Hi, I'd like us to do a robot for people who leave a cat or a small dog alone all day. It's a two-wheeled camera robot that the owner drives from a phone to look at the pet, talk with it, show it a laser dot and drop it a treat. It must see a pet 4 m away in a dark room, and the laser stays under 1 mW. We're a consumer brand and have it built under contract, 30,000 a year. The factory price has to stay under 35 dollars, or it won't sell at the price we have in mind.

It lives on hard floors and rugs, and it should follow a pet under the furniture. Keep it under 140 mm high, within 190 mm each way in plan, and under 1.2 kg. 0.2 m/s on a hard floor is fast enough, but it has to get over a 5 mm rug edge. Cats will put their paws on it, so allow 30 N pressing down anywhere on top without breaking anything. There'll be hair everywhere, so the owner must be able to clear it out.

One filling is five portions, 40 g in all, dropped one at a time. Treats are round ones of 6 to 16 mm or cubes up to 12 mm. Whatever holds them must come out for washing without tools, and the pet mustn't get at them. For power use a single 3.7 V lithium cell, since that's what we're cleared to ship. I want six hours at an average of 3 W, and a full charge overnight (10 hours) from any 5 V USB-C phone charger. It records to a microSD card and talks over 2.4 GHz Wi-Fi. It should work from -5 to 60 °C.

---

Sizes are in mm. Heights are above the floor, and "ahead" and "behind" are measured from the wheel axle.

**What the floor and the cat ask for**

1. **Load cases.** I allow 1.0 kg, so 10 N. A 30 N paw makes 40 N, and I let one wheel or the rear support carry all of it. On a hard floor I take rolling drag as 4 % of the weight: 0.4 N, or 0.2 N × 0.045 m = 0.009 N·m a wheel.

**Two wheels, and what holds up the tail**

2. **The robot turns to look around.** A pan-and-tilt head would need two more motors, moving cables and a joint that a paw can break. The price rules it out. Two separately driven wheels steer and pan.

3. **Wheels of 90 mm.** At a 5 mm edge, a 90 mm wheel needs a grip of √(45² − 40²) / 40 = 0.52. A 60 mm wheel needs 0.66, which is doubtful on a dusty floor. The tyres are ribbed natural rubber.

4. **A swivelling caster under the tail.** A fixed skid would catch on the rug edge. Two 30 mm rollers meet the edge 49 behind the axle and carry about 3.5 N there, so they climb it with 3.5 N × 11.2 / 10 = 3.9 N of push. The wheels give 2 × 0.14 / 0.045 = 6.2 N near stall, but with 6.5 N on them they need a grip of 0.6. The fork turns on two ball bearings, and one screw from outside takes it off to clear hair.

5. **The battery is the ballast.** The cell's middle lies 43 behind the axle, which puts about a quarter of the weight on the caster (estimate). Nothing rolls ahead of the axle. If a paw pushes the nose down, the robot tips about 13° onto the treat outlet's lip, which is 9.5 off the floor.

**Keeping wheel loads out of a cheap gearbox**

6. **Brushed N20 gear motors, 60 rpm at 6 V.** On 5 V they turn at 50 rpm. The rug edge asks 3.75 N × 20.6 mm = 0.077 N·m a wheel, against 0.14 at stall. The owner steers by video, so I leave out encoders, which saves money.

7. **A separate axle in two 686 bearings.** With the wheel straight on the motor's 3 mm shaft and the motor behind the shell's wall, the gearbox would sit at least 15 from the tread's middle. 40 N × 15 / 2.65 mm³ is about 230 MPa in the shaft, with a 75 N couple on gearbox plates 8 apart. Instead, a 6 mm steel stub axle runs in bearings 10 apart, in one bore of the lower shell. With the load in the tread's middle it bends at 40 N × 8.5 / 21 mm³ = 16 MPa. With the load at the tread's outer edge, the section that the flat and the thread weaken sees 40 N × 14.3 / 17 mm³ = 34 MPa. The motor hangs on the axle between foam pads, and a hood takes only its torque.

8. **Hair.** A ring behind each wheel overlaps the bearing's boss by 5, with about 0.6 of gap.

**Dropping one treat at a time**

9. **A carousel.** A screw feeder jams on mixed sizes and cannot count. A sliding row of five 20 mm pockets is about 107 long and must travel its own length, so it needs over 210 against the 190 allowed. A wheel of six pockets fits a bowl 82 across. Five pockets are filled, and the sixth is roofed and closes the drop hole meanwhile.

10. **Room for a cube on its corner.** A 12 mm cube is 20.8 across its corners, so it passes the 25 bore in any pose; only the chute's mouth is lower, about 21. The chute's floor slopes 31° and the outlet's trough 29°, so treats slide if their friction stays under tan 29° = 0.55. The outlet's upper edge is hollowed to 19.5 above the floor, which lets a 16 mm ball roll out.

11. **Drive and washing.** Dragging 40 g at a radius of 27 takes about 0.4 N × 0.5 × 0.027 = 0.005 N·m. The geared stepper gives 0.034. The polypropylene carousel lifts off its hub by hand, and a collar in the bowl keeps spills from the drive.

12. **A lid with a catch.** Magnets would give way to a nose under the edge. The catch sits in a scoop about 20 wide, and a fingertip frees it with about 9 N (estimate). The leaf bends at 9 N × 9 / 3.6 mm³ = 22 MPa, about half of the 40 at which ABS yields; daily opening is to be tested. The lid turns on a hidden arm of glass-filled nylon.

**Stacking it under the sofa**

13. **One layer over another.** Behind the axle come the rollers (to 30), the cell (36.5 to 45.5), the boards at 50, the stepper (54 to 73), the pockets (81.5 to 98) and the lid's crown at 120.

14. **A seam that climbs over the wheels.** It runs from 23 at the nose to about 101 over the wheels and 64 at the tail. Both wheel arches and all four wheel-bearing seats therefore stay in one lower moulding. That shell is 3 thick and the upper one 2.5.

**Eyes, ears and a dot**

15. **A bought camera module.** It brings 1080p video, 2.4 GHz Wi-Fi, audio and a card socket. A board of our own would add radio approval to the cost.

16. **A black face that passes infrared.** Two emitters shine through the polycarbonate, so they need no holes. An opaque print round the lens stops their glare.

17. **A laser under 1 mW, dipped 6°.** It sits 73 up, so the dot lands 73 / tan 6° = 0.7 m ahead of it and the beam points at the floor. Once the nose has risen 6° the beam is level, so a tilt sensor on the main board has the laser put out at 4°. With 30 N on the tail, the nose takes about 6 ms from 4° to 6° (estimate), and the controller reads the sensor every millisecond. An accelerometer alone would take a start at 1 m/s² for a tilt of 5.8°, so the sensor has a gyroscope too.

**Power**

18. **One 6 Ah pouch.** 3.7 V × 6 Ah = 22.2 Wh, or 7.4 h at 3 W. It charges at 0.8 A from the USB-C port. With the camera and the dispenser on, the port would take up to 1.6 A, which some phone chargers don't give. The controller therefore keeps both off while the charger is plugged in, and 0.8 + 0.1 = 0.9 A is enough. A thermistor lead lets charging stop in the cold or heat, and the controller shuts the robot down when the cell reaches its own limit.

**Making it**

- Shells, lid, wheels, bowl, chute and brackets: injection-moulded ABS. At 30,000 a year the tools pay, and ABS holds its shape at 60 °C. Walls and ribs are drafted, and slides form the bearing seats and tail openings.
- Fork: moulded acetal, for the press fits. Rollers: moulded PA6.
- Tyres: compression-moulded, 2 % small, stretched on over keys.
- Stub axles: turned free-cutting steel with a milled flat. Caster pin: cold-headed.
- Pads, seals, lens window and hubcap discs: die-cut.
- Bought: motors, stepper, bearings, camera, laser, speaker, cell, switch and screws.

**Putting it together**

1. Press the inner wheel bearings into the lower shell, then fit the caster and speaker.
2. Slide each motor with its axle out through its bearing. Add the spacer, outer bearing and hood.
3. Fit the cell and its cover, the tail's button and light pipe, the two boards and the chute.
4. Build the top upside down: face, lid, hinge, liner, dispenser, optics, card board.
5. Lay the top at the left and plug in its leads, the battery last. Each kind of lead has its own number of ways. The loops lie behind a fence, clear of the treats.
6. Close with four screws from below. Add wheels, hubcaps and discs.

The carousel comes out by hand. The caster needs one key, and a wheel one screw under its disc.

**Check against the brief**

- Height under 140: met as drawn, 120. The deeper pockets add 14 and the dish about 2 (estimate), which makes 136, to be checked once they are drawn. Plan within 190: met, about 163 × 167.
- Under 1.2 kg: not shown. The 1.0 kg is an allowance; the pieces must be summed, with the dish and the deeper pockets.
- 0.2 m/s: met on paper, 0.22 after the drop under load. Such motors vary by about a tenth, so slow ones must be measured, and a faster gear bought if they fall short.
- 5 mm rug edge: met on torque; grip, 0.6 as the caster climbs, to be tested.
- 30 N on top: wheel axles met, 34 MPa under a straight press, which even with the wheel screw's pull stays far below the 400 or so at which the steel yields; the wheel discs, the caster and its boss, the shells and the lid to be tested.
- Clearing hair: met, with one screw for the caster and one for each wheel, whose stuck-on disc must be peeled off first.
- Five portions, the given treats: met on size; sticky treats, and several at once, to be tested; if they bridge in the 25 bore, it must be wider. 40 g: missed with 16 mm balls, of which a pocket takes only one, and with 12 mm cubes, of which about three make 5 g (estimate); to be tested with small treats. About four such balls make 8 g (estimate), so the pockets must reach about 2 further out, to take two side by side, and be 14 deeper, to take two layers: 2 × 16 and 1 of play, against 19 now.
- Washing without tools: met for the carousel; missed for the bowl under it, which stays in and is wiped. A loose dish must line it and lift out by hand, which costs a moulding and some height.
- Pet kept out: to be tested; if a nose or claw opens the lid, the catch needs a longer barb.
- 4 m in the dark: to be tested, once the emitters' power and beam are worked out for the 0.1 A they have.
- Laser under 1 mW: met by the bought module.
- 3.7 V cell: met. Six hours at 3 W: met on paper, 7.4 h before converter losses, which must stay within 18 % and be measured.
- Overnight charge: 6 / 0.8 = 7.5 h plus the taper; to be tested.
- USB-C: met on paper with a charger that gives 0.9 A; missed with one of 0.5 A, which needs 6 / 0.5 = 12 h or more. Whether such chargers count must be asked. MicroSD, Wi-Fi: met.
- Driving and talking by phone: the module brings the link and the audio; the software isn't shown, and both are to be tested.
- −5 to 60 °C: missed at the hot end; the rest to be tested. A pouch must not charge below freezing. Most may not run above 60 °C either, and 3 W inside warms the cell past the room, so the cut-off stops the robot before the room reaches 60 °C. How far the cell warms has to be measured, and a pouch of this size found that is rated for it.
- 35 dollars: not costed; a priced parts list must come first. The fixed camera, bought module, brushed motors and missing encoders serve it.

Trade-offs I accept, except the first and the last, which stay open:

- 30 N pressed more than about 75 behind the axle, or about 50 after reversing, when the caster has swung forward, rears the robot up on its caster. Pressed on a rear corner, it tips sooner. That lifts the laser's beam toward eyes; whether the tilt sensor always puts it out in time is to be tested; if not, the laser must dip more than 6°. The dot also goes out at a 5 mm rug edge, where the nose rises 4.8° until the caster is up.
- The chute is glued and stays in, so it can only be brushed out.
- The face is glued too.
- Both motor plugs have two ways; only their places at opposite ends of the board tell them apart.
- Without encoders it drifts, and the owner corrects it.
- While the charger is plugged in, the camera and the dispenser are off.
- On deep rugs the outlet's lip will drag. How deep a pile it must cross has to be asked, and the lip raised to suit.

**Not in the model yet**

- Release waits for a cell that is rated for the heat, the dish and the pockets.
- The infrared emitters, the USB-C socket and most small parts of the boards aren't drawn.

design.py (build123d, millimetres) builds the pieces and their assembly, and ends with product, the parts list, where each made piece names the folder of its shop programs. Its other words: bodies: what moves as one, the first standing still; joins: how the copies of a body hold; joints: a tree, each at 0 in the pose drawn; after: joints that move first; holds_by: the pair that keeps a setting, or hand, or load; stops: copies that meet at the end of a range; followers: pushed along until they touch; rolls: how it runs on the floor; cables: drawn only; order: each copy with the way it comes from, and how far; show: about six seconds of the product at work; along: threaded on before the wire is fixed; limbs: a latch, tab or flap that bends as part of its piece; yearly: how many are made in a year; spec: the ratings, loads, sizes and flows of such a product; drives: what moves each axis; tools: tool points with their payload; tolerances: datums, sizes and fits that matter, by piece. Part 1 of 3:

FILE: design.py
"""Two-wheeled pet camera robot with a treat dispenser. The nose points to -x, its left is -y, and the axle lies at x = 0."""
import functools
import math
from itertools import accumulate

from build123d import *
from build123d.topology import SkipClean


# ---- Mouldings and screws
WALL, DRAFT, RIB_DRAFT, SHUT_OFF = 2.5, 1.0, 0.6, 3
LOWER_WALL = 3  # the lower shell carries the bearings and takes the knocks
BOSS, PILOT, CLEAR = 6.0, 2.3, 3.3  # for 2.9 thread-forming screws
SMALL_BOSS, SMALL_PILOT, SMALL_CLEAR = 4.6, 1.75, 2.5  # for 2.2 thread-forming screws

# ---- Top skin: radii about a line across the body, every 20 degrees from under the nose to the tail
TOP_AXIS, TOP_STEP = (8, 24), 20
SHOULDER_Y, TIP_Y, WING_BEND, VALLEY_BLEND, CREST_R = 45, 80, 20, 3, 2.5
TOP_ROWS = [  # dome's crown, dome's shoulder, wing's root, wing's tip
    (66, 50, 119, 125), (74, 58, 98, 118), (79, 64, 84, 106), (80, 66, 75, 94), (83, 67, 69, 89), (88, 74, 71, 86), (98, 86, 81, 89), (104, 91, 90, 87),
    (101, 87, 90, 79), (93, 85, 86, 78), (90, 84, 84, 78)]  # the tail

# ---- The seam between the shells, nose to tail: x, y, z, lean of the band above, lean of the flank below
SEAM_ROWS = [
    (-74.5, 0, 23, 3, 22), (-72.5, 13.5, 27, 4, 24), (-68.5, 26, 36, 6, 23), (-63.5, 38, 48, 8, 18), (-56.5, 49.5, 60.5, 11, 12), (-47.5, 61, 73, 13, 7),
    (-37, 70, 84, 13, 3), (-24, 77, 93.5, 12, 1.5), (-9, 81.5, 99.5, 11, 1.5), (10, 83.5, 101.5, 10, 1.5), (30, 83, 97.5, 10, 1.5), (46, 79.5, 88, 11, 1.5), (59, 74, 78, 12, 1.5),
    (70.5, 62.5, 70, 12, 1.5), (81, 45, 66, 12, 1.5), (86.5, 23, 64.5, 10, 1.5), (88, 0, 64, 10, 1.5)]  # the tail
REVEAL, LIP_H, LIP_IN, LIP_PLAY = 0.3, 2.0, 1.3, 0.15
SHELL_SCREWS = [(x, s * y, z) for x, y, z in ((-27, 32.5, 66), (58, 57, 80)) for s in (-1, 1)]
TUBE_BORE, TUBE_WALL, TUBE_FLOOR, SPIGOT_H = 6.4, 1.6, 2.2, 1.2

# ---- Belly and wheel arches
BELLY_Z, BELLY_X, BELLY_LONG, BELLY_WIDE, BELLY_SLOPE, BELLY_R, CHINE_R = 11, 5, 60, 39.5, 0.51, 12, 4
ARCH_R, ARCH_Y, ARCH_FILLET = 49, 58, 1.5
ARCH_RIB = (-19, 62)  # x and top
FLOOR_RIBS = [(-46, 32.5, 30, 1.3, 38), (-27, 46.5, 1.3, 20, 56), (82.5, 24.5, 8, 1.3, 48)]  # x, y, long, wide, top; the last braces the rear board's posts
FENCE_Y, FENCE_L, FENCE_Z = -50.4, 12, 77  # the top's leads lie between it and the left arch

# ---- Wheels; heights run outward from the tyre's inner face
WHEEL_R, WHEEL_Y, TREAD_W, TREAD_RIBS, TREAD_DEPTH = 45, 62, 18, 180, 0.5
AXLE_Z = WHEEL_R
RIM_R, RIM_W, FLANGE_Z, DISH_Z, DISH_FOOT = 43, 1.8, 12.2, 7.2, 19
DRUM_R, DRUM_Z, FLANGE_R, WEB, SPOKES, KEYS, KEY_W, KEY_H = 31, 8.2, 38.5, 3.3, 12, 6, 3, 1
STRETCH, BAND_STRETCH = 0.65, 0.95  # the tyre is moulded 2 % small
CAP_R, CAP_Z, CAP_H, CAP_WALL, DISC_D, DISC_T = 15.5, 9, 8, 1.8, 28, 0.3
HUB_R, HUB_FLAT, HUB_END, CAP_FLOOR, GUARD_R = 5.3, 4.4, 12, 1.5, 9  # the wheel screw holds the hubcap, and a flat keeps it from turning

# ---- Wheel drive: the axle runs in two bearings, and the motor hangs on it
MOTOR_Y, MOTOR_W, MOTOR_H, GEARBOX_L, CAN_L, MOTOR_SHAFT, MOTOR_FLAT, MOTOR_SHAFT_L = 42, 12, 10, 9, 15, 3, 2.5, 10  # N20 gear motor
BEARING_BORE, BEARING_D, BEARING_W, BEARING_RING, BEARING_BOSS = 6, 13, 5, 8.2, 16.6  # 686 ball bearing
BEARING_YS, BEARING_LIP, SPACER_D, TOWER_W = (50, 60), 1.2, 8, 17.4
STUB_Y, COLLAR_D, COLLAR_L, NECK_D, JOURNAL_D, STUB_L, STUB_FLAT = 43.1, 10, 5.3, 7.8, 5.99, 28.6, 5.2
WHEEL_SCREW_L, WASHER_D, WASHER_T = 10, 8, 0.8  # it clamps hubcap, hub, inner rings and spacer on the axle's neck
STUB_BORE, STUB_BORE_L, STUB_DRILL, STUB_DRILL_L, STUB_TAP, STUB_TAP_L, STUB_CORE, STUB_CORE_L, GRUB_Z, GRUB_D, EDGE = 3.02, 9.4, 2.9, 10, 2.5, 7, 2.05, 8.5, 2.7, 3, 0.3
TOWER_Y, BEARINGS_END = BEARING_YS[0] - BEARING_LIP, BEARING_YS[1] + BEARING_W
NECK_END, FLAT_START = BEARING_YS[0] - STUB_Y, BEARINGS_END - STUB_Y - 0.3
CLAMP_X, CLAMP_Y, CLAMP_Z, CLAMP_WALL, MOTOR_PLAY = 12, 33, 30, 2.4, 0.35
MOTOR_PAD_Y, MOTOR_PAD_W, MOTOR_PAD_L, CRADLE_L = 27, 8, 14, 9

# ---- Caster: twin wheels on a ball-bearing swivel, which one screw takes off from outside
CASTER_X, TRAIL, ROLLER_R, ROLLER_W, CASTER_WELL_R = 51, 9, 15, 5, 28.5
SWIVEL_BORE, SWIVEL_D, SWIVEL_W, SWIVEL_RING = 4, 9, 4, 5.6  # 684 ball bearing
FORK_W, FORK_LIP, SHOULDER_L, INSERT_D, INSERT_L, SHIM_T = 12.6, 1.7, 10, 4, 5.7, 0.5
SWIVEL_ZS = ROLLER_R, ROLLER_R + SWIVEL_W + FORK_LIP
FORK_TOP = SWIVEL_ZS[1] + SWIVEL_W
AXLE_D, AXLE_HEAD_D, AXLE_HEAD_H, AXLE_L, CLIP_GROOVE, CLIP_T = 4, 7, 1.2, 25.4, 3.2, 0.6  # DIN 6799 clip
CLIP_Z = FORK_W + 2 * ROLLER_W + 0.8

# ---- Face and optics; x across to the robot's left, y up from the lens, z forward from the bracket
OPTICS = Plane((-46, 0, 62), x_dir=(0, -1, 0), z_dir=(-1, 0, 0))
FACE_CENTRE, FACE_TILT, FACE_HALF, FACE_BULGE, FACE_R = (0, 0.3, 11), 26, (25, 21.8), 7, 48
FACE_WALL, FACE_SEAT, FACE_LEDGE, FACE_GAP = 2, 1.2, 1.8, 0.25
GATE_FLAT = 0.25  # on the face's rim
LENS_RING, LENS_BORE, LENS_TILT, WINDOW_D, WINDOW_T = 11.6, 8.4, 21.5, 10.6, 0.8
LASER_Y, LASER_RING, LAMP_X, LAMP_Y, LAMP_HOLE = 11.3, 7.6, 9.3, 10.7, 5.6
SENSOR_AT, SENSOR_HOLE, PILOT_LAMP_AT, PILOT_LAMP_HOLE, MIC_AT, MIC_HOLE = (-11, 4.5), 2.5, (10, 4.5), 1.5, (11.5, -1), 1
MIC_D, MIC_H, BOOT_D, BOOT_H, MIC_SEAT = 4, 1.5, 5.8, 2.4, 14.6
SEAL_D, SEAL_BORE, SEAL_T, SEAL_SEAT, BARREL_D, BARREL_END, NOSE_D, NOSE_END = 13.2, 7.2, 1.5, 13, 12, 11.9, 7, 15.4  # M12 lens
BRACKET_T, BRACKET_EAR, EAR_T = 1.8, (24, 4, -5), 2
CAMERA_W, CAMERA_T, CAMERA_Z, CAMERA_PITCH = 32, 1.2, -8, 26
EMITTER_Z, EMITTER_T, EMITTER_HALF, EMITTER_HEEL, EMITTER_SCREWS = 3, 1, 14.5, -3.2, [(-10.5, -7), (10.5, -7)]
EMITTER_PLUG = (0, -11.2)
INFRARED_X, INFRARED_Y = 9, -12  # two emitters shine through the face, whose black dye passes infrared; an opaque print in the lens's bore stops their glare
LASER_D, LASER_L, LASER_DIP, LASER_SEAT_L, LASER_PAD = 6, 10.5, 6, 5, (6.4, 5.6)  # the dot falls 0.7 m ahead
LASER_PLANE = Plane((0, LASER_Y, 0), x_dir=(1, 0, 0), z_dir=(0, -math.tan(math.radians(LASER_DIP)), 1))

# ---- Lid: half of its outline, and the line of its seat seen from the side
LID_OUTLINE = [(-30, 0), (-27, 14), (-19, 25.5), (-8, 35), (5, 42.5), (19, 47), (34, 47.5),
               (50, 43), (64, 33), (74, 18), (78, 0)]  # the tail end
LID_SEAT = [(-40, 97.5), (-30, 97.8), (-19, 99), (5, 103), (27, 105), (50, 102.8), (66, 100.3), (78, 97), (88, 93)]
LID_GAP, LID_FRONT_GAP, LID_LIFT, DECK_T = 0.4, 1.2, 0.15, 2.4
LID_RINGS, LID_RIBS, LID_MIDDLE = [(12, 113), (25, 107.5)], 6, 27
HINGE_X, HINGE_Z, LID_SWING, PIN_D, HINGE_PIN_L, LUG_Y, LUG_T = -36, 87, 80, 2.5, 22, 9.7, 2.6
ARM_W, ARM_T, ARM_R, ARM_DROP, ARM_STOP, KNUCKLE_R = 16, 3.2, 14.6, 35, 1.1, 2.8
FOOT_X, FOOT_Y, FOOT_Z, FOOT_REACH, FOOT_GRIP, SLOT_X = 4, 4.5, 107.5, (11.5, 5), 2, -29.6
LINER_Z, LINER_T, LINER_R, LINER_TOP, LINER_GRIP, LINER_NOTCH_X = 100, 2, 39.5, 104.5, 1.6, -10  # a ceiling 2 over the pockets
LINER_SCREWS = [(20.5, -24.1), (20.5, 24.1), (58, 0)]
SCOOP_Z, SCOOP_W, SCOOP_KNEE, SCOOP_FALL = 84, 20, 72.5, 20  # a 14 mm fingertip presses the catch here with 9 N, and lifts the lid's tail
CATCH_X, CATCH_T, CATCH_W, CATCH_LEAN, CATCH_SWING, BARB, BARB_L = 69, 1.35, 12, 0.35, 4.3, 1.1, 2.6
BARB_X, BARB_Z = CATCH_X + CATCH_T + CATCH_LEAN, SCOOP_Z - DECK_T - 0.15

# ---- Dispenser: five pockets, and a roofed one that shuts the hole while they are filled
TRAY_X, TRAY_Z, TRAY_FLOOR, WELL_R, WELL_WALL, COLLAR_H = 24, 81, 2.4, 41.2, 2, 5
WELL_EAR_Z, WELL_SCREW_R, WELL_SCREW_ANGLES, FINGER_SCREW = 83, 48, (50, 130, 230, 310), (-31, 17)
DROP_R, FUNNEL_R, THROAT_Z, SPOUT_Z, SPOUT_WALL = 27, 21, 71, 68, 1.7
CUP_R, CUP_Z, CUP_ANGLE = 48.9, 77.8, 32  # catches what falls past the lid's catch
POCKETS, POCKET_RS, CAROUSEL_R, CAROUSEL_H, CAROUSEL_WALL, VANE_T, CAROUSEL_LIFT = 6, (14, 39.2), 40.6, 16.5, 1.7, 1.3, 0.5
DRIVE_D, DRIVE_FLAT, FLAG_Z, FLAG_T, FLAG_R, FLAG_W = 8.6, 3.3, 75.6, 1.2, 10.5, 2
DRIVE_TOP = TRAY_Z + CAROUSEL_LIFT + CAROUSEL_H - CAROUSEL_WALL
TANG_T, TANG_H, TANG_SLOT, TANG_LEAD = 1.2, 4.5, 1.5, 1.5  # the carousel's tang lies in a slot across the drive hub
STEPPER_Z, STEPPER_CAN, STEPPER_H, STEPPER_OFFSET, STEPPER_EARS, STEPPER_EAR_W, STEPPER_EAR_T = 73, 28, 19, 8, 35, 7, 0.8  # geared stepper
STEPPER_SHAFT, STEPPER_SHAFT_L, STEPPER_FLATS, STEPPER_FLATS_L = 5, 10, 3, 6
INDEX_R, INDEX_L, INDEX_EAR_R, INDEX_EAR_Z, INDEX_W = 6.5, 8.5, 18.5, 74, 4.4
CHUTE_X, CHUTE_TOP, CHUTE_BORE, CHUTE_WALL, CHUTE_SLOPE, CHUTE_BEND = TRAY_X - DROP_R, 70.5, 25, 2, 33, 18
BELL_H, BELL_FLARE = 7, 31  # finds the well's spout as the shells close
CHUTE_EAR, CHUTE_LUG_D, PEG_D, PEG_L = (-22, 21.5, 31), 5, 2, 2.5

# ---- Outlet: the chute ends inside, and the lower shell's own lip is the nose skid; an 18 mm treat rolls out under its upper edge
MOUTH_X, MOUTH_Z, MOUTH_H, MOUTH_W = -57.5, 14.7, 20.4, 36
OUTLET_X, OUTLET_HALF, OUTLET_FRONT, OUTLET_REAR, OUTLET_SLOPE = -56, 18.5, 12.5, 17, 29
SKID_EDGE, SKID_W, SKID_FLAT = [(-68, 19.5), (-57, 13), (-44, 9.5)], 2.2, 3
BROW_Z, BROW_R = 19.5, 12  # the upper edge is hollowed on its underside

# ---- Battery, speaker and boards
CELL_X, CELL_Z, CELL_L, CELL_W, CELL_T, CELL_PLAY = 43, 36.5, 91.5, 60, 9, 0.4  # 906090 pouch cell
PAD_T, PAD_L, PAD_W, PAD_SQUEEZE = 2, 84, 44, 0.6
BED_Z, BED_RIB_XS, BED_RIB_Y = CELL_Z - PAD_T, (19, 31, 49.3, 63), 38
COVER_Z, COVER_WALL, COVER_T, COVER_SCREW, LEAD_X = BED_Z + 1, 1.5, 2, (31, 51), 42
CASTER_ROOF = BED_Z - WALL
SPEAKER_X, SPEAKER_Z, SPEAKER_D, SPEAKER_RIM, SPEAKER_SCREW_R, SPEAKER_TURN, SPEAKER_EAR_Z, GASKET_T = -1.5, 15, 36, 2.4, 23, 60, 19.5, 1.5
BOARD_Z, BOARD_T = 50.2, 1.6
MAIN_OUTLINE = [(15, -53.5), (52.5, -53.5), (52.5, -48), (62, -48), (62, 48), (52.5, 48), (52.5, 53.5), (46, 53.5), (46, 46), (38, 46), (38, 53.5), (15, 53.5)]
MAIN_SCREWS = [(x, s * 50.3) for x in (19, 49.3) for s in (-1, 1)]
REAR_OUTLINE = [(64, -28), (81, -28), (83, -21), (83, 21), (81, 28), (64, 28)]
REAR_SCREWS = [(78, -24.5), (78, 24.5)]
TILT_SENSOR_AT, TILT_SENSOR_SIZE = (33, 28), (3, 2.5, 0.83)  # on the main board; it puts the laser out when the nose rises
HEADERS = {  # JST PH, 2 mm pitch: ways, x, y, turn. Each kind of lead has its own number of ways, and the top's leads all plug in on the left
    "battery": (3, LEAD_X, 37, 0), "right motor": (2, 21, 39.5, 90), "left motor": (2, 21, -39.5, 90), "camera": (4, 40, -41, 180), "emitter": (6, 21, -25, 90),
    "dispenser": (8, 56.5, -31, -90), "panel": (5, 56.5, 27, -90), "rear": (5, 68.5, 7, 90)}
HEADER_H, PLUGS = 8.5, {2: "Two-way plug", 3: "Three-way plug", 4: "Four-way plug", 5: "Five-way plug", 6: "Six-way plug", 8: "Eight-way plug"}
TAIL_X, TAIL_IN, PORT_Y, PORT_SIZE, PORT_RISE = 87.7, 84.6, -13.5, (13, 7.2), 1.7  # the opening takes a USB-C plug's body
BUTTON_Z, BUTTON_D, BUTTON_PLAY, SWITCH_TRAVEL, SWITCH_X, PLUNGER_END = 55.8, 6, 0.4, 0.25, 82, 83.25  # PTS645 switch
BUTTON_TRAVEL = BUTTON_PLAY + SWITCH_TRAVEL
BUTTON_X, DISH_D, DISH_X = 87, 11.5, 86.7  # the cap lies in a dish, 0.8 under the skin, where no wall reaches it
PIPE_YS, PIPE_Z, PIPE_D, PIPE_X, PIPE_L = (9, 13, 17), 53.8, 2, 83.7, 3.2
CARD_X, CARD_Z, CARD_BOARD, CARD_T, CARD_SCREW, CARD_SOCKET, CARD_SLOT_W = 75.2, 68.1, (14.6, 26), 1, (1.8, 10.5), (15, 14, 1.8), 13  # microSD, over the port
ANTENNA_X, ANTENNA_Y, ANTENNA_Z, ANTENNA_SIZE, FIN_T = 8, 49, 90, (30, 8, 0.2), 1.3

LOW, HIGH = (Align.CENTER, Align.CENTER, Align.MIN), (Align.CENTER, Align.CENTER, Align.MAX)
CUT, KEEP = Mode.SUBTRACT, Mode.INTERSECT


# ================================================================ Features that many pieces share
def tan(degrees):
    return math.tan(math.radians(degrees))


def polar(r, degrees):
    return r * math.cos(math.radians(degrees)), r * math.sin(math.radians(degrees))


def post(d, tip, root, at=(0, 0), draft=RIB_DRAFT):
    """A round post along z, d across at its tip and drafted toward its root; a negative draft gives a core pin, d across at its mouth."""
    length = abs(root - tip)
    return Solid.make_cone(d / 2, d / 2 + length * tan(draft), length, Plane((*at, tip), z_dir=(0, 0, root - tip)))


def pilot(d, mouth, floor, at=(0, 0)):
    """A cored blind hole with a lead-in."""
    return post(d, mouth, floor, at, -RIB_DRAFT).fuse(post(d + 0.6, mouth, mouth + math.copysign(0.5, floor - mouth), at, -45))


def rib(long, wide, tip, root, at=(0, 0), draft=RIB_DRAFT):
    """A drafted rib along z, long (x) by wide (y) at its tip."""
    grow = 2 * abs(root - tip) * tan(draft)
    return Solid.make_loft([Wire.make_rect(long + g, wide + g, Plane((*at, z))) for g, z in ((0, tip), (grow, root))], ruled=True)


def turned(*points):
    """A body of revolution about z through (radius, z) points."""
    return Solid.revolve(Face(Wire.make_polygon([(r, 0, z) for r, z in points])), 360, Axis.Z)


def sector(inner, outer, angle, grow=0.0, corner=2.0):
    """A sector of a ring about +x, with its sides moved out by grow."""
    apex, far = -grow / math.sin(math.radians(angle / 2)), 2 * outer
    with BuildSketch() as piece:
        Circle(outer)
        Circle(inner, mode=CUT)
        Polygon((apex, 0), (apex + far, -far * tan(angle / 2)), (apex + far, far * tan(angle / 2)), align=None, mode=KEEP)
        fillet(piece.vertices(), corner)
    return piece.face()


def drafted(outline, start, end, draft=RIB_DRAFT):
    """An outline drawn along z from start to end, narrowing as it goes."""
    with BuildPart() as prism:
        extrude(outline.moved(Location((0, 0, start))), amount=abs(end - start), dir=(0, 0, end - start), taper=draft)
    return prism.solid()


def keyed(d, flat):
    """A circle with a flat toward +y."""
    with BuildSketch() as section:
        Circle(d / 2)
        with Locations((0, flat)):
            Rectangle(d, d, align=(Align.CENTER, Align.MIN), mode=CUT)
    return section.face()


def across(plane, shape):
    """A feature that is drawn along z, laid along another plane's normal."""
    return shape.moved(plane.location)


# ================================================================ Skin
def top_point(angle, y, inset=0.0):
    """The top skin: a dome and two wings that rise outward, blended in a valley."""
    def at(a, v):
        i = min(max(int(a / TOP_STEP + 1), 1), len(TOP_ROWS) - 3)
        u = a / TOP_STEP + 1 - i
        weights = (1 - u) ** 3, 3 * u ** 3 - 6 * u * u + 4, 3 * (u + u * u - u ** 3) + 1, u ** 3
        crown, shoulder, root, tip = (sum(w * r for w, r in zip(weights, column)) / 6 for column in zip(*TOP_ROWS[i - 1:i + 3]))
        dome = crown - (crown - shoulder) * (v / SHOULDER_Y) ** 2
        here, inner, outer = (math.hypot(k, WING_BEND) for k in (v, SHOULDER_Y, TIP_Y))
        wing = root + (tip - root) * (here - inner) / (outer - inner)
        ahead, up = polar((dome + wing + math.hypot(dome - wing, VALLEY_BLEND)) / 2, a)
        return Vector(TOP_AXIS[0] - ahead, v, TOP_AXIS[1] + up)
    normal = (at(angle + 0.5, y) - at(angle - 0.5, y)).cross(at(angle, y + 0.5) - at(angle, y - 0.5)).normalized()
    return at(angle, y) - normal * inset


@functools.cache
def under_top(inset=0.0):
    """All that lies under the top skin."""
    grid = [[top_point(angle, y, inset) for y in range(-90, 91, 3)] for angle in range(-6, 163, 4)]
    skin = Face.make_surface_from_array_of_points(grid, tol=0.02, min_deg=3, max_deg=3)
    return Solid.extrude(skin, (0, 0, -200))


def seam_ring(inset=0.0, lift=0.0, lip=0.0, level=None, lean=0.0, spread=1.0):
    """The seam, moved inward and up along a wall. lean: "band", "flank" or degrees inward; lip: the share of the lip's height; level: the flat section at that z."""
    rows = [(x, -y, *rest) for x, y, *rest in SEAM_ROWS[:0:-1]] + SEAM_ROWS[:-1]
    run = [0, *accumulate(math.dist(a[:2], b[:2]) for a, b in zip(rows, rows[1:] + rows[:1]))]
    plan = Edge.make_spline([row[:2] for row in rows], periodic=True)
    points = []
    for x, y, z, band, flank in rows:
        along = plan.tangent_at(Vector(x, y))
        rise = lift + lip * min(LIP_H, 0.1 + (z - SEAM_ROWS[0][2]) / 10) if level is None else level - z
        inward = inset + rise * tan({"band": band, "flank": -flank}.get(lean, lean))
        points.append(Vector((x + along.Y * inward) * spread, (y - along.X * inward) * spread, z + rise))
    return Wire([Edge.make_spline(points, periodic=True, parameters=run)])


def walled(*rings):
    return Solid.make_loft(rings, ruled=True)


def hollowed(outside, room):
    """A body with a room in it; both stand on the same flat, where the room is open."""
    (foot, *skin), (mouth, *lining) = (shape.faces().sort_by(Axis.Z) for shape in (outside, room))
    return Solid(Shell([*skin, *lining, Face(foot.outer_wire(), [mouth.outer_wire()])]))


def under_seam(lift):
    """What lies under the seam, from well outside the shells to just inside their walls."""
    return walled(seam_ring(-3, level=-20, spread=1.8), seam_ring(-3, lift, spread=1.8), seam_ring(-3, lift), seam_ring(5, lift), seam_ring(6, level=5))


def over_belly(inset=0.0):
    """All that lies over the belly: a flat oval and a sloping rim."""
    z, flat, reach = BELLY_Z + inset, BELLY_LONG - inset / 3, 165
    with BuildPart() as bowl:
        with BuildSketch(Plane.YZ) as section:
            Polygon((0, z), (flat, z), (reach, z + (reach - flat) * BELLY_SLOPE), (reach, 150), (0, 150), align=None)
            fillet(section.vertices().group_by(Axis.Y)[0].sort_by(Axis.X)[-1], BELLY_R - inset)
        revolve(axis=Axis.Z)
        scale(by=(1, BELLY_WIDE / BELLY_LONG, 1), about=(0, 0, 0))
    return bowl.solid().moved(Location((BELLY_X, 0, 0)))


def floor_z(x, y):
    """The height of the floor inside the lower shell."""
    return BELLY_Z + LOWER_WALL + max(0.0, math.hypot(x - BELLY_X, y * BELLY_LONG / BELLY_WIDE) - BELLY_LONG) * BELLY_SLOPE


def arch(side, grow=0.0):
    """A wheel arch: round over the axle, open below, with a drafted back wall."""
    r = ARCH_R + grow
    x, z = polar(r, 2)
    with BuildPart() as room:
        with BuildSketch(Plane.XZ.offset(-side * (ARCH_Y - 8))):
            with BuildLine():
                ThreePointArc((-x, AXLE_Z + z), (0, AXLE_Z + r), (x, AXLE_Z + z))
                Polyline((x, AXLE_Z + z), (x + (AXLE_Z + z) * tan(2), 0), (-x - (AXLE_Z + z) * tan(2), 0), (-x, AXLE_Z + z))
            make_face()
        extrude(amount=45, dir=(0, side, 0), taper=-RIB_DRAFT)
        split(bisect_by=Plane((0, side * (ARCH_Y - grow), AXLE_Z), z_dir=(0, side, -tan(DRAFT))))
        fillet(room.faces().sort_by(Axis((0, 0, 0), (0, side, 0)))[0].edges().sort_by(Axis.Z)[1:], ARCH_FILLET + grow)
    return room.solid()


def tower(side):
    """The bearings' housing inside an arch, and the pedestal that carries it."""
    x, z = polar(TOWER_W / 2, DRAFT)
    with BuildPart() as housing:
        with BuildSketch(Plane.XZ.offset(-side * (TOWER_Y - 2))):
            with BuildLine():
                ThreePointArc((-x, AXLE_Z + z), (0, AXLE_Z + TOWER_W / 2), (x, AXLE_Z + z))
                Polyline((x, AXLE_Z + z), (x + AXLE_Z * tan(DRAFT), z), (-x - AXLE_Z * tan(DRAFT), z), (-x, AXLE_Z + z))
            make_face()
        extrude(amount=ARCH_Y - TOWER_Y + 1, dir=(0, side, 0))
        split(bisect_by=Plane((0, side * TOWER_Y, AXLE_Z), z_dir=(0, side, -tan(RIB_DRAFT))))
    return housing.solid()


def tower_hollow(side):
    """Cores the pedestal from below, behind the wheel."""
    with BuildPart() as hollow:
        add(rib(TOWER_W - 2 * WALL, 10, AXLE_Z, 5, (0, side * (TOWER_Y + WALL + 5)), DRAFT))
        add(across(axle_plane(side), Solid.make_cylinder(TOWER_W / 2, WHEEL_Y + 5)), mode=CUT)
    return hollow.solid()


def axle_plane(side, y=0.0):
    """z runs outward along the axle, and y up."""
    return Plane((0, side * y, AXLE_Z), x_dir=(-side, 0, 0), z_dir=(0, side, 0))


def tail_plane(y, z, x=0.0):
    """z runs out through the tail, and y up."""
    return Plane((x, y, z), x_dir=(0, 1, 0), z_dir=(1, 0, 0))


def face_plane(ahead=0.0):
    """The leaning plane of the face's rim, in the optics' coordinates."""
    forward, up = polar(1, FACE_TILT)
    return Plane(FACE_CENTRE, x_dir=(1, 0, 0), z_dir=(0, up, forward)).offset(ahead)


def face_oval(grow, behind):
    """The face's outline drawn straight forward, from a plane that lies behind its rim."""
    with BuildPart() as oval:
        with BuildSketch(Plane((0, FACE_CENTRE[1], -10))):
            Ellipse(FACE_HALF[0] + grow, FACE_HALF[1] + grow)
        extrude(amount=80)
        split(bisect_by=face_plane(-behind))
    return oval.solid()


def under_seat(lift=0.0):
    """All that lies under the lid's seat."""
    line = [(x, z + lift) for x, z in LID_SEAT]
    with BuildPart() as block:
        with BuildSketch(Plane.XZ):
            with BuildLine():
                Spline(line)
                Polyline(line[-1], (line[-1][0], 60), (line[0][0], 60), line[0])
            make_face()
        extrude(amount=75, both=True)
    return block.solid()


def over_seat(grow=0.0, lift=0.0, front=0.0):
    """The lid's outline, standing on its seat."""
    points = [(x, -y) for x, y in LID_OUTLINE[:0:-1]] + LID_OUTLINE[:-1]
    plan = Edge.make_spline(points, periodic=True)
    outline = []
    for x, y in points:
        along = plan.tangent_at(Vector(x, y))
        out = grow + front * max(along.Y, 0)
        outline.append((x - along.Y * out, y + along.X * out))
    with BuildPart() as prism:
        with BuildSketch(Plane.XY.offset(80)):
            with BuildLine():
                Spline(outline, periodic=True)
            make_face()
        extrude(amount=60, dir=(0, 0, 1))
        add(under_seat(lift), mode=CUT)
    return prism.solid()


def chute_spine():
    """Where the chute's bend starts and ends, and the way that it then runs."""
    run, fall = polar(1, CHUTE_SLOPE)
    way, corner = Vector(-run, 0, -fall), Vector(CHUTE_X, 0, MOUTH_Z + (CHUTE_X - MOUTH_X) * tan(CHUTE_SLOPE))
    lead = CHUTE_BEND * tan((90 - CHUTE_SLOPE) / 2)
    return corner + Vector(0, 0, lead), corner + way * lead, way


def chute_spout(grow):
    """The chute's straight end, which flattens from round to oval and runs on past the mouth."""
    _, start, way = chute_spine()
    with BuildPart() as spout:
        with BuildSketch(Plane(start, x_dir=(0, 1, 0), z_dir=way)):
            Circle(CHUTE_BORE / 2 + grow)
        with BuildSketch(Plane(Vector(MOUTH_X, 0, MOUTH_Z) + way * 10, x_dir=(0, 1, 0), z_dir=way)):
            Ellipse(MOUTH_W / 2 + grow, MOUTH_H / 2 + grow)
        loft(ruled=True)
    return spout.solid()


def egg(z, grow, rear):
    """The outlet's outline at one height."""
    with BuildSketch(Plane((OUTLET_X, 0, z))) as outline:
        with BuildLine():
            for long, start in ((OUTLET_FRONT, 90), (rear, -90)):
                EllipticalCenterArc((0, 0), long + grow, OUTLET_HALF + grow, start_angle=start, arc_size=180)
        make_face()
    return outline.sketch.face().outer_wire()


def outlet(grow=0.0):
    """The egg-shaped hole in the belly; its rear side is a trough that carries on the chute's floor."""
    floor, edge = BELLY_Z + LOWER_WALL + 0.1, SKID_EDGE[-1][1] + 1.2
    rear = OUTLET_REAR - (floor - edge) / tan(OUTLET_SLOPE)
    return walled(egg(edge - 2, grow - 0.1, rear), egg(edge, grow - 0.05, rear), egg(floor, grow, OUTLET_REAR), egg(floor + 11, grow + 0.2, OUTLET_REAR))


def over_skid(lift=0.0):
    """All that lies over the underside of the outlet's lip."""
    edge = [(x, z + lift) for x, z in SKID_EDGE]
    with BuildPart() as block:
        with BuildSketch(Plane.XZ):
            with BuildLine():
                ThreePointArc(edge)
                Polyline(edge[-1], (edge[-1][0] + SKID_FLAT, edge[-1][1]), (-30, BELLY_Z + 1 + lift), (-30, 30), (-76, 30), (-76, edge[0][1] + 3), edge[0])
            make_face()
        extrude(amount=OUTLET_HALF + 12, both=True)
    return block.solid()


def well_screws():
    return [(TRAY_X + x, y) for x, y in (polar(WELL_SCREW_R, angle) for angle in WELL_SCREW_ANGLES)] + [(FINGER_SCREW[0], side * FINGER_SCREW[1]) for side in (-1, 1)]


def card_screws():
    return [(CARD_X + CARD_SCREW[0], PORT_Y + side * CARD_SCREW[1]) for side in (-1, 1)]


def speaker_screws():
    return [(SPEAKER_X + x, y) for x, y in (polar(side * SPEAKER_SCREW_R, SPEAKER_TURN) for side in (-1, 1))]


def bracket_screws():
    x, y, z = BRACKET_EAR
    return [OPTICS.from_local_coords((side * x, y, z)) for side in (1, -1)]


def camera_screws():
    return [(i * CAMERA_PITCH / 2, j * CAMERA_PITCH / 2) for i in (-1, 1) for j in (-1, 1)]


def floor_posts():
    """The posts on the lower shell's floor: x, y, top, diameter, pilot."""
    large = [(i * CLAMP_X, side * CLAMP_Y, CLAMP_Z) for side in (-1, 1) for i in (-1, 1)] + [(CHUTE_EAR[0], side * CHUTE_EAR[1], CHUTE_EAR[2]) for side in (-1, 1)]
    small = [(x, y, BOARD_Z) for x, y in MAIN_SCREWS + REAR_SCREWS]
    small += [(COVER_SCREW[0], side * COVER_SCREW[1], COVER_Z) for side in (-1, 1)] + [(x, y, SPEAKER_EAR_Z) for x, y in speaker_screws()]
    return [(*p, BOSS, PILOT) for p in large] + [(*p, SMALL_BOSS, SMALL_PILOT) for p in small]


def tube_bore(x, y, z, grow=0.0):
    """The deep recess that a shell screw goes up."""
    return post(TUBE_BORE + 2 * grow, z - TUBE_FLOOR + grow, 5, (x, y))


def caster_well(grow=0.0):
    return post(2 * (CASTER_WELL_R + grow), CASTER_ROOF + grow, 5, (CASTER_X, 0), DRAFT)


def scoop(grow=0.0, fall=SCOOP_FALL):
    """The recess under the lid's tail; behind the catch its floor falls away, which lets a fingertip in."""
    start, knee, floor, top = TRAY_X + WELL_R - 2, SCOOP_KNEE + grow, SCOOP_Z - grow, 106
    with BuildPart() as recess:
        with BuildSketch(Plane.XZ):
            Polygon((start, floor), (knee, floor), (knee + 16, floor - 16 * tan(fall)), (knee + 16, top), (start - 1, top), align=None)
        extrude(amount=SCOOP_W, both=True)
        add(rib(60, SCOOP_W + 2 * grow, floor - 10, top + 1, (knee, 0), SHUT_OFF), mode=KEEP)
    return recess.solid()


def catch_slot():
    """In the scoop's floor; the barb hooks under its rear edge."""
    return rib(8, CATCH_W + 3.2, SCOOP_Z + 0.1, SCOOP_Z - DECK_T - 0.5, (BARB_X + 0.2 - 4, 0))


def card_slot():
    """A notch in the upper shell's rim."""
    return rib(12, CARD_SLOT_W, CARD_Z, CARD_Z - 6, (TAIL_X, PORT_Y), 2 * SHUT_OFF)


# ================================================================ Shells and lid
@functools.cache
def make_upper_shell():
    """The hood; the faces along its seam stay divided at the tail, where their rings close."""
    with SkipClean(), BuildPart() as room:
        add(under_top(WALL))
        add(walled(seam_ring(LIP_IN - LIP_PLAY, level=0, lean=2), seam_ring(LIP_IN - LIP_PLAY), seam_ring(LIP_IN - LIP_PLAY, REVEAL, 1, lean="band"),
                   seam_ring(WALL, REVEAL, 1, lean="band"), seam_ring(WALL, level=128, lean="band")), mode=KEEP, clean=False)
        add(over_seat(2, -DECK_T), mode=CUT, clean=False)  # the deck under the lid
        with BuildSketch(Plane(OPTICS.location * face_plane(-FACE_SEAT - 1.5).location)):  # a pad behind the face's seat
            with Locations((0, -2)):
                Ellipse(FACE_HALF[0] + 1.5, FACE_HALF[0] + 3)
        extrude(amount=3.8, dir=(0, 0, 1), mode=CUT, clean=False)
        bosses = [(x, y, z) for x, y, z in SHELL_SCREWS] + [(x, y, WELL_EAR_Z) for x, y in well_screws()] + [tuple(p) for p in bracket_screws()]
        add([post(BOSS, z, 115, (x, y)) for x, y, z in bosses], mode=CUT, clean=False)
        add([post(SMALL_BOSS, CARD_Z + CARD_T, 105, at) for at in card_screws()], mode=CUT, clean=False)
        add([rib(9, LUG_T, HINGE_Z - PIN_D / 2 + 0.1, 102, (HINGE_X, side * LUG_Y)) for side in (-1, 1)], mode=CUT, clean=False)  # hinge lugs
        add(rib(ANTENNA_SIZE[0] + 2, FIN_T, ANTENNA_Z - ANTENNA_SIZE[1] / 2 - 1, 115, (ANTENNA_X, ANTENNA_Y)), mode=CUT, clean=False)  # carries the antenna
        add(scoop(DECK_T, SCOOP_FALL + 8), mode=CUT, clean=False)
    with BuildPart() as outside:
        add(under_top())
        add(walled(seam_ring(level=0, lean="band"), seam_ring(level=125, lean="band")), mode=KEEP)
        fillet([e for e in outside.edges() if e.center().Z > BELLY_Z and e.length > 100 and e.start_point().Z > BELLY_Z < e.end_point().Z], CREST_R)  # the crest of the fenders
    with BuildPart() as openings:  # for the well, the hinge arm and its pin
        with Locations((TRAY_X, 0)):
            r = WELL_R + WELL_WALL + 0.3
            add(turned((0, TRAY_Z - 1), (r + 0.9, TRAY_Z - 1), (r + 0.1, 95), (r, 108), (0, 108)))
        with Locations((HINGE_X, 0, HINGE_Z)):
            Cylinder(KNUCKLE_R + 0.4, ARM_W + 0.4, rotation=(90, 0, 0))
        with Locations((SLOT_X, 0, 98)):
            Box(15, ARM_W + 0.8, 12, align=(Align.MIN, Align.CENTER, Align.CENTER))
        with BuildSketch(Plane.XZ):
            with Locations((HINGE_X, HINGE_Z - 1.5)):
                SlotCenterToCenter(3, PIN_D + 0.15, rotation=90)
        extrude(amount=HINGE_PIN_L / 2 + 1, both=True)
    with SkipClean(), BuildPart() as shell:
        add(hollowed(outside.solid(), room.solids().sort_by(SortBy.VOLUME)[-1]), clean=False)
        add(under_seam(REVEAL), mode=CUT, clean=False)
        add(over_seat(LID_GAP, front=LID_FRONT_GAP - LID_GAP), mode=CUT, clean=False)
        seat = across(OPTICS, face_oval(FACE_GAP, FACE_SEAT).fuse(face_oval(-FACE_LEDGE, FACE_SEAT + 2.5)))
        pilots = [pilot(PILOT, z, z + depth, (x, y)) for (x, y, z), depth in zip(bosses, [21] * 2 + [13] * 2 + [16] * 4 + [9.5] * 2 + [14.5] * 2)]
        pilots += [pilot(SMALL_PILOT, CARD_Z + CARD_T, CARD_Z + depth, at) for at, depth in zip(card_screws(), (15, 12))]
        add([openings.part, seat, *pilots], mode=CUT, clean=False)
        add([scoop(), catch_slot(), card_slot()], mode=CUT, clean=False)
    return shell.part


@functools.cache
def make_lower_shell():
    with BuildPart() as room:
        add(walled(seam_ring(LOWER_WALL, level=0, lean="flank"), seam_ring(LOWER_WALL), seam_ring(LOWER_WALL, level=135, lean=-1.5)))
        add(over_belly(LOWER_WALL), mode=KEEP)
        add([arch(side, LOWER_WALL) for side in (-1, 1)], mode=CUT)
        add([post(TUBE_BORE + 2 * TUBE_WALL, z + SPIGOT_H, 5, (x, y)) for x, y, z in SHELL_SCREWS], mode=CUT)
        add([post(d, top, 5, (x, y)) for x, y, top, d, _ in floor_posts()], mode=CUT)
        add([tower(side) for side in (-1, 1)], mode=CUT)
        add(rib(FENCE_L, 1.3, FENCE_Z, AXLE_Z, (0, FENCE_Y)), mode=CUT)
        cradle = AXLE_Z - MOTOR_H / 2 - PAD_T + PAD_SQUEEZE
        add([rib(MOTOR_W, 1.3, cradle, 5, (0, side * (MOTOR_PAD_Y + end * CRADLE_L / 2))) for side in (-1, 1) for end in (-1, 1)], mode=CUT)  # motor cradles
        add([rib(1.2, CRADLE_L, cradle, 5, (0, side * MOTOR_PAD_Y)) for side in (-1, 1)], mode=CUT)
        first, *_, last = BED_RIB_XS
        add([rib(last - first, 1.3, BED_Z, 5, ((first + last) / 2, side * BED_RIB_Y)) for side in (-1, 1)], mode=CUT)  # with the caster's roof, the battery's bed
        add([rib(1.3, 35, BED_Z, 5, (x, side * (ARCH_Y - 17))) for side in (-1, 1) for x in BED_RIB_XS], mode=CUT)
        add([rib(1.3, 14, ARCH_RIB[1], 5, (ARCH_RIB[0], side * (ARCH_Y - WALL - 5))) for side in (-1, 1)], mode=CUT)  # stiffen the arches
        add([rib(long, wide, z, 5, (x, side * y)) for side in (-1, 1) for x, y, long, wide, z in FLOOR_RIBS], mode=CUT)
        add(caster_well(WALL), mode=CUT)
        with Locations((SPEAKER_X, 0)):  # the rim round the speaker
            r = SPEAKER_D / 2
            add(turned((r + 0.2, 12), (r + 0.3, SPEAKER_Z + 2), (r + 1.6, SPEAKER_Z + 2), (r + 1.7, 12)), mode=CUT)
    with BuildPart() as shell:
        add(walled(seam_ring(level=0, lean="flank"), seam_ring(), seam_ring(LIP_IN), seam_ring(LIP_IN + 0.03, lip=1, lean="band"), seam_ring(4, lip=1), seam_ring(4, level=125)))
        add(over_belly(), mode=KEEP)
        fillet([e for e in shell.edges() if e.length > 100 and e.bounding_box().max.Z < AXLE_Z + 10 and e.bounding_box().size.Z > 5], CHINE_R)
        low = SKID_EDGE[-1][1] - 0.5
        add(walled(egg(low, SKID_W - 1, OUTLET_REAR - 2), egg(low + 9, SKID_W + 1.5, OUTLET_REAR + 2)).intersect(over_skid()).solid())  # the outlet's lip
        add([arch(side) for side in (-1, 1)], mode=CUT)
        add(room.part, mode=CUT)
        add([tower_hollow(side) for side in (-1, 1)], mode=CUT)
        for side in (-1, 1):  # one bore takes both bearings
            r, neck, end = BEARING_D / 2 - 0.02, NECK_D / 2 + 0.8, BEARINGS_END
            add(across(axle_plane(side), post(BEARING_BOSS, end, ARCH_Y - 0.5, draft=DRAFT)))
            add(across(axle_plane(side), turned((0, TOWER_Y - 1), (neck, TOWER_Y - 1), (neck, BEARING_YS[0]), (r, BEARING_YS[0]), (r, end - 0.4), (r + 0.4, end), (0, end))), mode=CUT)
        for x, y, z in SHELL_SCREWS:
            add([tube_bore(x, y, z), post(CLEAR, z - 3, z + 1, (x, y)), post(BOSS + 0.2, z, z + 2, (x, y), 8)], mode=CUT)
        add([pilot(d, top, max(floor_z(x, y) - 0.5, top - 10 * d), (x, y)) for x, y, top, _, d in floor_posts()], mode=CUT)
        add(caster_well(), mode=CUT)
        add(post(2 * INSERT_D, FORK_TOP + SHIM_T, CASTER_ROOF + 0.5, (CASTER_X, 0), 2 * DRAFT))  # the swivel's boss
        add(Solid.make_cylinder(INSERT_D / 2, CASTER_ROOF + 0.5 - FORK_TOP, Plane((CASTER_X, 0, FORK_TOP))), mode=CUT)
        add(outlet(), mode=CUT)
        with Locations((OUTLET_X - OUTLET_FRONT, 0, BROW_Z - BROW_R)):  # the treats' way out
            Cylinder(BROW_R, OUTLET_FRONT, rotation=(0, 90, 0), mode=CUT)
        with BuildSketch(Plane((SPEAKER_X, 0, BELLY_Z - 1))):  # speaker grille
            for x, length in ((0, 28), (4, 27), (8, 23), (12, 15)):
                with Locations(*{(x, 0), (-x, 0)}):
                    SlotOverall(length, 1.8, rotation=90)
        extrude(amount=LOWER_WALL + 1.5, mode=CUT)
        add(tail_openings(), mode=CUT)
    return shell.part


def tail_openings():
    """Charging port, power button and three lamps."""
    with BuildPart() as holes:
        with BuildSketch(tail_plane(0, 0, TAIL_IN - 2)):
            with Locations((PORT_Y, BOARD_Z + BOARD_T + PORT_RISE)):
                RectangleRounded(*PORT_SIZE, 3)
            with Locations((0, BUTTON_Z)):
                Circle(BUTTON_D / 2 + 0.2)
            with Locations([(y, PIPE_Z) for y in PIPE_YS]):
                Circle(PIPE_D / 2 + 0.15)
        extrude(amount=8)
        add(across(tail_plane(0, BUTTON_Z), turned((0, DISH_X), (BUTTON_D / 2 + 1, DISH_X), (DISH_D / 2, TAIL_X + 0.2), (DISH_D / 2, TAIL_X + 2), (0, TAIL_X + 2))))
    return holes.part


@functools.cache
def make_lid():
    with BuildPart() as room:
        add(under_top(WALL))
        with Locations((LID_MIDDLE, 0)):  # ribs
            add([turned((r - 0.6, z), (r + 0.6, z), (r + 0.95, 125), (r - 0.95, 125)) for r, z in LID_RINGS], mode=CUT)
            (inner, _), (outer, z) = LID_RINGS
            with PolarLocations((inner + outer) / 2, LID_RIBS, start_angle=30):
                add(rib(outer - inner, 1.2, z + 3, 125), mode=CUT)
        ahead, behind = FOOT_REACH
        add([post(SMALL_BOSS, FOOT_Z, 120, (FOOT_X, side * FOOT_Y)) for side in (-1, 1)], mode=CUT)
        add([rib(ahead + behind, 1.3, FOOT_Z, 120, (FOOT_X + (behind - ahead) / 2, side * FOOT_Y)) for side in (-1, 1)], mode=CUT)  # the arm's foot bears on these
        add([post(SMALL_BOSS, LINER_TOP, 120, at) for at in LINER_SCREWS], mode=CUT)
        add(rib(LINER_SCREWS[-1][0] - LID_MIDDLE - outer, 1.2, z, 120, ((LINER_SCREWS[-1][0] + LID_MIDDLE + outer) / 2, 0)), mode=CUT)
    with BuildPart() as lid:
        add(under_top())
        add(over_seat(lift=LID_LIFT), mode=KEEP)
        add(room.part, mode=CUT)
        add([pilot(SMALL_PILOT, FOOT_Z, FOOT_Z + 5.3, (FOOT_X, side * FOOT_Y)) for side in (-1, 1)], mode=CUT)
        add([pilot(SMALL_PILOT, LINER_TOP, LINER_TOP + 6.5, at) for at in LINER_SCREWS], mode=CUT)
    return lid.part


def catch_way(long, x):
    """The catch's tapered width, over a length along x."""
    return rib(long, CATCH_W, BARB_Z - BARB_L, LINER_TOP + 1, (x, 0), SHUT_OFF)


def make_lid_liner():
    """The pockets' ceiling; the lid's catch hangs from its tail, with a square barb and a lead-in under it."""
    top, tip, root = LINER_Z + LINER_T, BARB_Z - BARB_L, LINER_SCREWS[-1][0] + 2
    with BuildPart() as catch:
        with BuildSketch(Plane.XZ) as leaf:
            Polygon((root, LINER_Z), (CATCH_X, LINER_Z), (BARB_X - CATCH_T + 0.05, tip), (BARB_X - 0.3, tip), (BARB_X + BARB, BARB_Z - 0.4), (BARB_X + BARB, BARB_Z), (BARB_X, BARB_Z),
                    (CATCH_X + CATCH_T, top - 1.2), (CATCH_X - 0.2, top), (root, top), align=None)
            fillet(leaf.vertices().sort_by_distance((CATCH_X, LINER_Z, 0))[0], 0.7)
        extrude(amount=CATCH_W, both=True)
        add(catch_way(40, CATCH_X), mode=KEEP)
    with BuildPart() as liner:
        with BuildSketch(Plane.XY.offset(LINER_Z)):
            with Locations((TRAY_X, 0)):
                Circle(LINER_R)
            with Locations((LINER_NOTCH_X, 0)):  # the hinge arm closes this notch
                Rectangle(20, ARM_W + 1, align=(Align.MAX, Align.CENTER), mode=CUT)
        extrude(amount=LINER_T)
        add(catch.part)
        add([rib(22, 1.2, LINER_TOP - 0.5, top - 0.5, (CATCH_X - 13.5, side * 3.3)) for side in (-1, 1)])  # carry the catch's pull to the screws
        add([post(SMALL_BOSS + 3, LINER_TOP, top - 0.5, at, DRAFT) for at in LINER_SCREWS])
        add([post(SMALL_BOSS, LINER_TOP - LINER_GRIP, LINER_Z - 1, at, DRAFT) for at in LINER_SCREWS], mode=CUT)
        add([post(SMALL_CLEAR, LINER_TOP + 0.1, LINER_Z, at) for at in LINER_SCREWS], mode=CUT)
    return liner.part


def make_hinge_arm():
    """A gooseneck about the hinge pin, drawn flat: x is the robot's, y is up."""
    foot_x, foot_y, outer, inner = FOOT_X - HINGE_X, FOOT_Z - HINGE_Z, ARM_R + ARM_T / 2, ARM_R - ARM_T / 2
    heel, toe = foot_x - FOOT_REACH[0], foot_x + FOOT_REACH[1]
    spoke = Plane.XY.rotated((0, 0, -ARM_DROP))
    (top_in, top_out), (low_in, low_out) = ([tuple(spoke.from_local_coords((math.sqrt(r * r - y * y), y)))[:2] for r in (KNUCKLE_R, far)] for y, far in ((ARM_STOP, inner), (-2.2, outer)))
    with BuildPart() as arm:
        with BuildSketch() as profile:
            with BuildLine():
                ThreePointArc(low_out, (outer, 0), polar(outer, 32))
                Polyline(polar(outer, 32), (heel + 0.8, foot_y - ARM_T), (toe, foot_y - ARM_T), (toe, foot_y), (heel, foot_y), (11, 11.6), polar(inner, 47))
                ThreePointArc(polar(inner, 47), (inner, 0), top_out)
                Line(top_out, top_in)
                ThreePointArc(top_in, (-KNUCKLE_R, 0), low_in)
                Line(low_in, low_out)
            make_face()
        extrude(amount=ARM_W / 2, taper=RIB_DRAFT, dir=(0, 0, 1))
        mirror(about=Plane.XY)
        Cylinder(PIN_D / 2 + 0.06, ARM_W, mode=CUT)
        with BuildSketch(Plane.XZ.offset(-foot_y - 1)):  # screw slots, open along the draw
            with Locations((foot_x, -FOOT_Y - 3), (foot_x, FOOT_Y + 3)):
                SlotCenterToCenter(6, SMALL_CLEAR, rotation=90)
        extrude(amount=ARM_T + 2, mode=CUT)
        add([rib(SMALL_BOSS, 2, side * (FOOT_Y - SMALL_BOSS / 2), side * ARM_W, (foot_x, foot_y - FOOT_GRIP - 1)) for side in (-1, 1)], mode=CUT)  # seats for the heads
    return arm.part


# ================================================================ Face and optics
def face_ball(inset=0.0):
    return Solid.make_sphere(FACE_R - inset, Plane(face_plane(FACE_BULGE - FACE_R).origin, x_dir=(0, 0, -1), z_dir=(1, 0, 0)))


def window_plane():
    """The floor of the lens window's recess."""
    forward, up = polar(1, LENS_TILT)
    centre = face_plane(FACE_BULGE - FACE_R).origin
    return Plane((0, 0, centre.Z + math.sqrt(FACE_R ** 2 - centre.Y ** 2) - 1.3), x_dir=(1, 0, 0), z_dir=(0, up, forward))

def make_face_cover():
    with BuildPart() as room:
        add(face_ball(FACE_WALL))
        add(post(SEAL_D, SEAL_SEAT, 25), mode=CUT)  # the light seal's seat
        add(post(BOOT_D + 2.2, MIC_SEAT - BOOT_H, 25, MIC_AT), mode=CUT)
    with BuildPart() as recess:
        add(post(LENS_RING, 10, 25))
        split(bisect_by=window_plane())
    with BuildPart() as face:
        add(face_ball())
        add(face_oval(0, FACE_SEAT - 0.03), mode=KEEP)
        split(bisect_by=Plane.YZ.offset(GATE_FLAT - FACE_HALF[0]))
        add(room.part, mode=CUT)
        add([recess.part, post(LENS_BORE, 10, 25)], mode=CUT)
        add([post(LASER_D + 0.8, 3, 25, (0, LASER_Y)), post(LASER_RING, 8.6, 25, (0, LASER_Y))], mode=CUT)
        add([post(LAMP_HOLE, 3, 25, (side * LAMP_X, LAMP_Y)) for side in (-1, 1)], mode=CUT)
        add([post(d, 10, 25, at) for d, at in ((SENSOR_HOLE, SENSOR_AT), (PILOT_LAMP_HOLE, PILOT_LAMP_AT), (MIC_HOLE, MIC_AT))], mode=CUT)
        add(post(BOOT_D - 0.2, MIC_SEAT, 10, MIC_AT), mode=CUT)
    return face.part


def make_lens_window():
    with BuildPart() as window:
        Cylinder(WINDOW_D / 2, WINDOW_T, align=LOW)
    return window.part


def make_light_seal():
    with BuildPart() as seal:
        with BuildSketch():
            Circle(SEAL_D / 2)
            Circle(SEAL_BORE / 2, mode=CUT)
        extrude(amount=SEAL_T)
    return seal.part


def make_microphone_boot():
    with BuildPart() as boot:
        add(turned((MIC_D / 2 - 0.11, 0), (BOOT_D / 2, 0), (BOOT_D / 2, BOOT_H), (0.8, BOOT_H), (0.8, MIC_H), (MIC_D / 2 - 0.11, MIC_H)))
    return boot.part


def laser_window(grow=0.0):
    """The upper half of the laser's seat, carried back through the plate for its leads."""
    half = Solid.make_cylinder(LASER_D / 2 + 0.04 + grow, LASER_SEAT_L + 3, LASER_PLANE.offset(-3))
    return half.split(Plane((0, LASER_Y - 0.4, 0), z_dir=(0, 1, -tan(SHUT_OFF))))


def make_optics_bracket():
    ear_x, ear_y, ear_z = BRACKET_EAR
    with BuildPart() as bracket:
        with BuildSketch():
            RectangleRounded(CAMERA_PITCH + 5.2, CAMERA_PITCH + 5.2, 2.6)
            with Locations((0, ear_y - 4)):
                RectangleRounded(2 * ear_x + 9, 8.6, 1)
        extrude(amount=-BRACKET_T)
        add([post(SMALL_BOSS, CAMERA_Z, -1, at) for at in camera_screws()])
        add([post(d, tip, -1, at) for at in EMITTER_SCREWS for d, tip in ((SMALL_BOSS, EMITTER_Z), (SMALL_BOSS - 0.4, EMITTER_HEEL))])
        add(post(LASER_D + 2.8, LASER_SEAT_L, -1, (0, LASER_Y - 0.25)))
        for side in (-1, 1):  # slotted ears
            add(rib(8.4, EAR_T, ear_z - 4, -1, (side * ear_x, ear_y - EAR_T / 2 - 0.04)))
            with BuildSketch(Plane.XZ.offset(-ear_y - 1)):
                with Locations((side * ear_x, ear_z - 3)):
                    SlotCenterToCenter(6, CLEAR, rotation=90)
            extrude(amount=EAR_T + 2, mode=CUT)
        add(post(BARREL_D + 0.3, -BRACKET_T, 0), mode=CUT)
        add(across(LASER_PLANE, Solid.make_cylinder(LASER_D / 2 + 0.04, LASER_L)), mode=CUT)  # the laser's inclined seat; the plate is its shoulder
        add(laser_window(), mode=CUT)
        add([pilot(SMALL_PILOT, CAMERA_Z, -1.2, at) for at in camera_screws()], mode=CUT)
        add([post(SMALL_PILOT, EMITTER_Z, EMITTER_HEEL, at, -RIB_DRAFT) for at in EMITTER_SCREWS], mode=CUT)
    return bracket.part


def emitter_outline():
    with BuildSketch() as outline:
        RectangleRounded(2 * EMITTER_HALF, 2 * EMITTER_HALF, 3)
        Circle(BARREL_D / 2 + 0.5, mode=CUT)
        with Locations((0, EMITTER_HALF)):
            Rectangle(LASER_D + 3.4, 2 * EMITTER_HALF, mode=CUT)
    return outline.face()


def bare_board(outline, thickness, screws):
    with BuildPart() as board:
        extrude(outline, amount=thickness, dir=(0, 0, 1))
        with Locations(screws):
            Cylinder(SMALL_CLEAR / 2, 10, mode=CUT)
    return board.part


def board_outline(corners):
    with BuildSketch() as outline:
        Polygon(*corners, align=None)
        fillet(outline.vertices(), 1)
    return outline.face()


def make_emitter_board():
    return bare_board(emitter_outline(), EMITTER_T, EMITTER_SCREWS)


def make_main_board():
    return bare_board(board_outline(MAIN_OUTLINE), BOARD_T, MAIN_SCREWS)


def make_rear_board():
    return bare_board(board_outline(REAR_OUTLINE), BOARD_T, REAR_SCREWS)
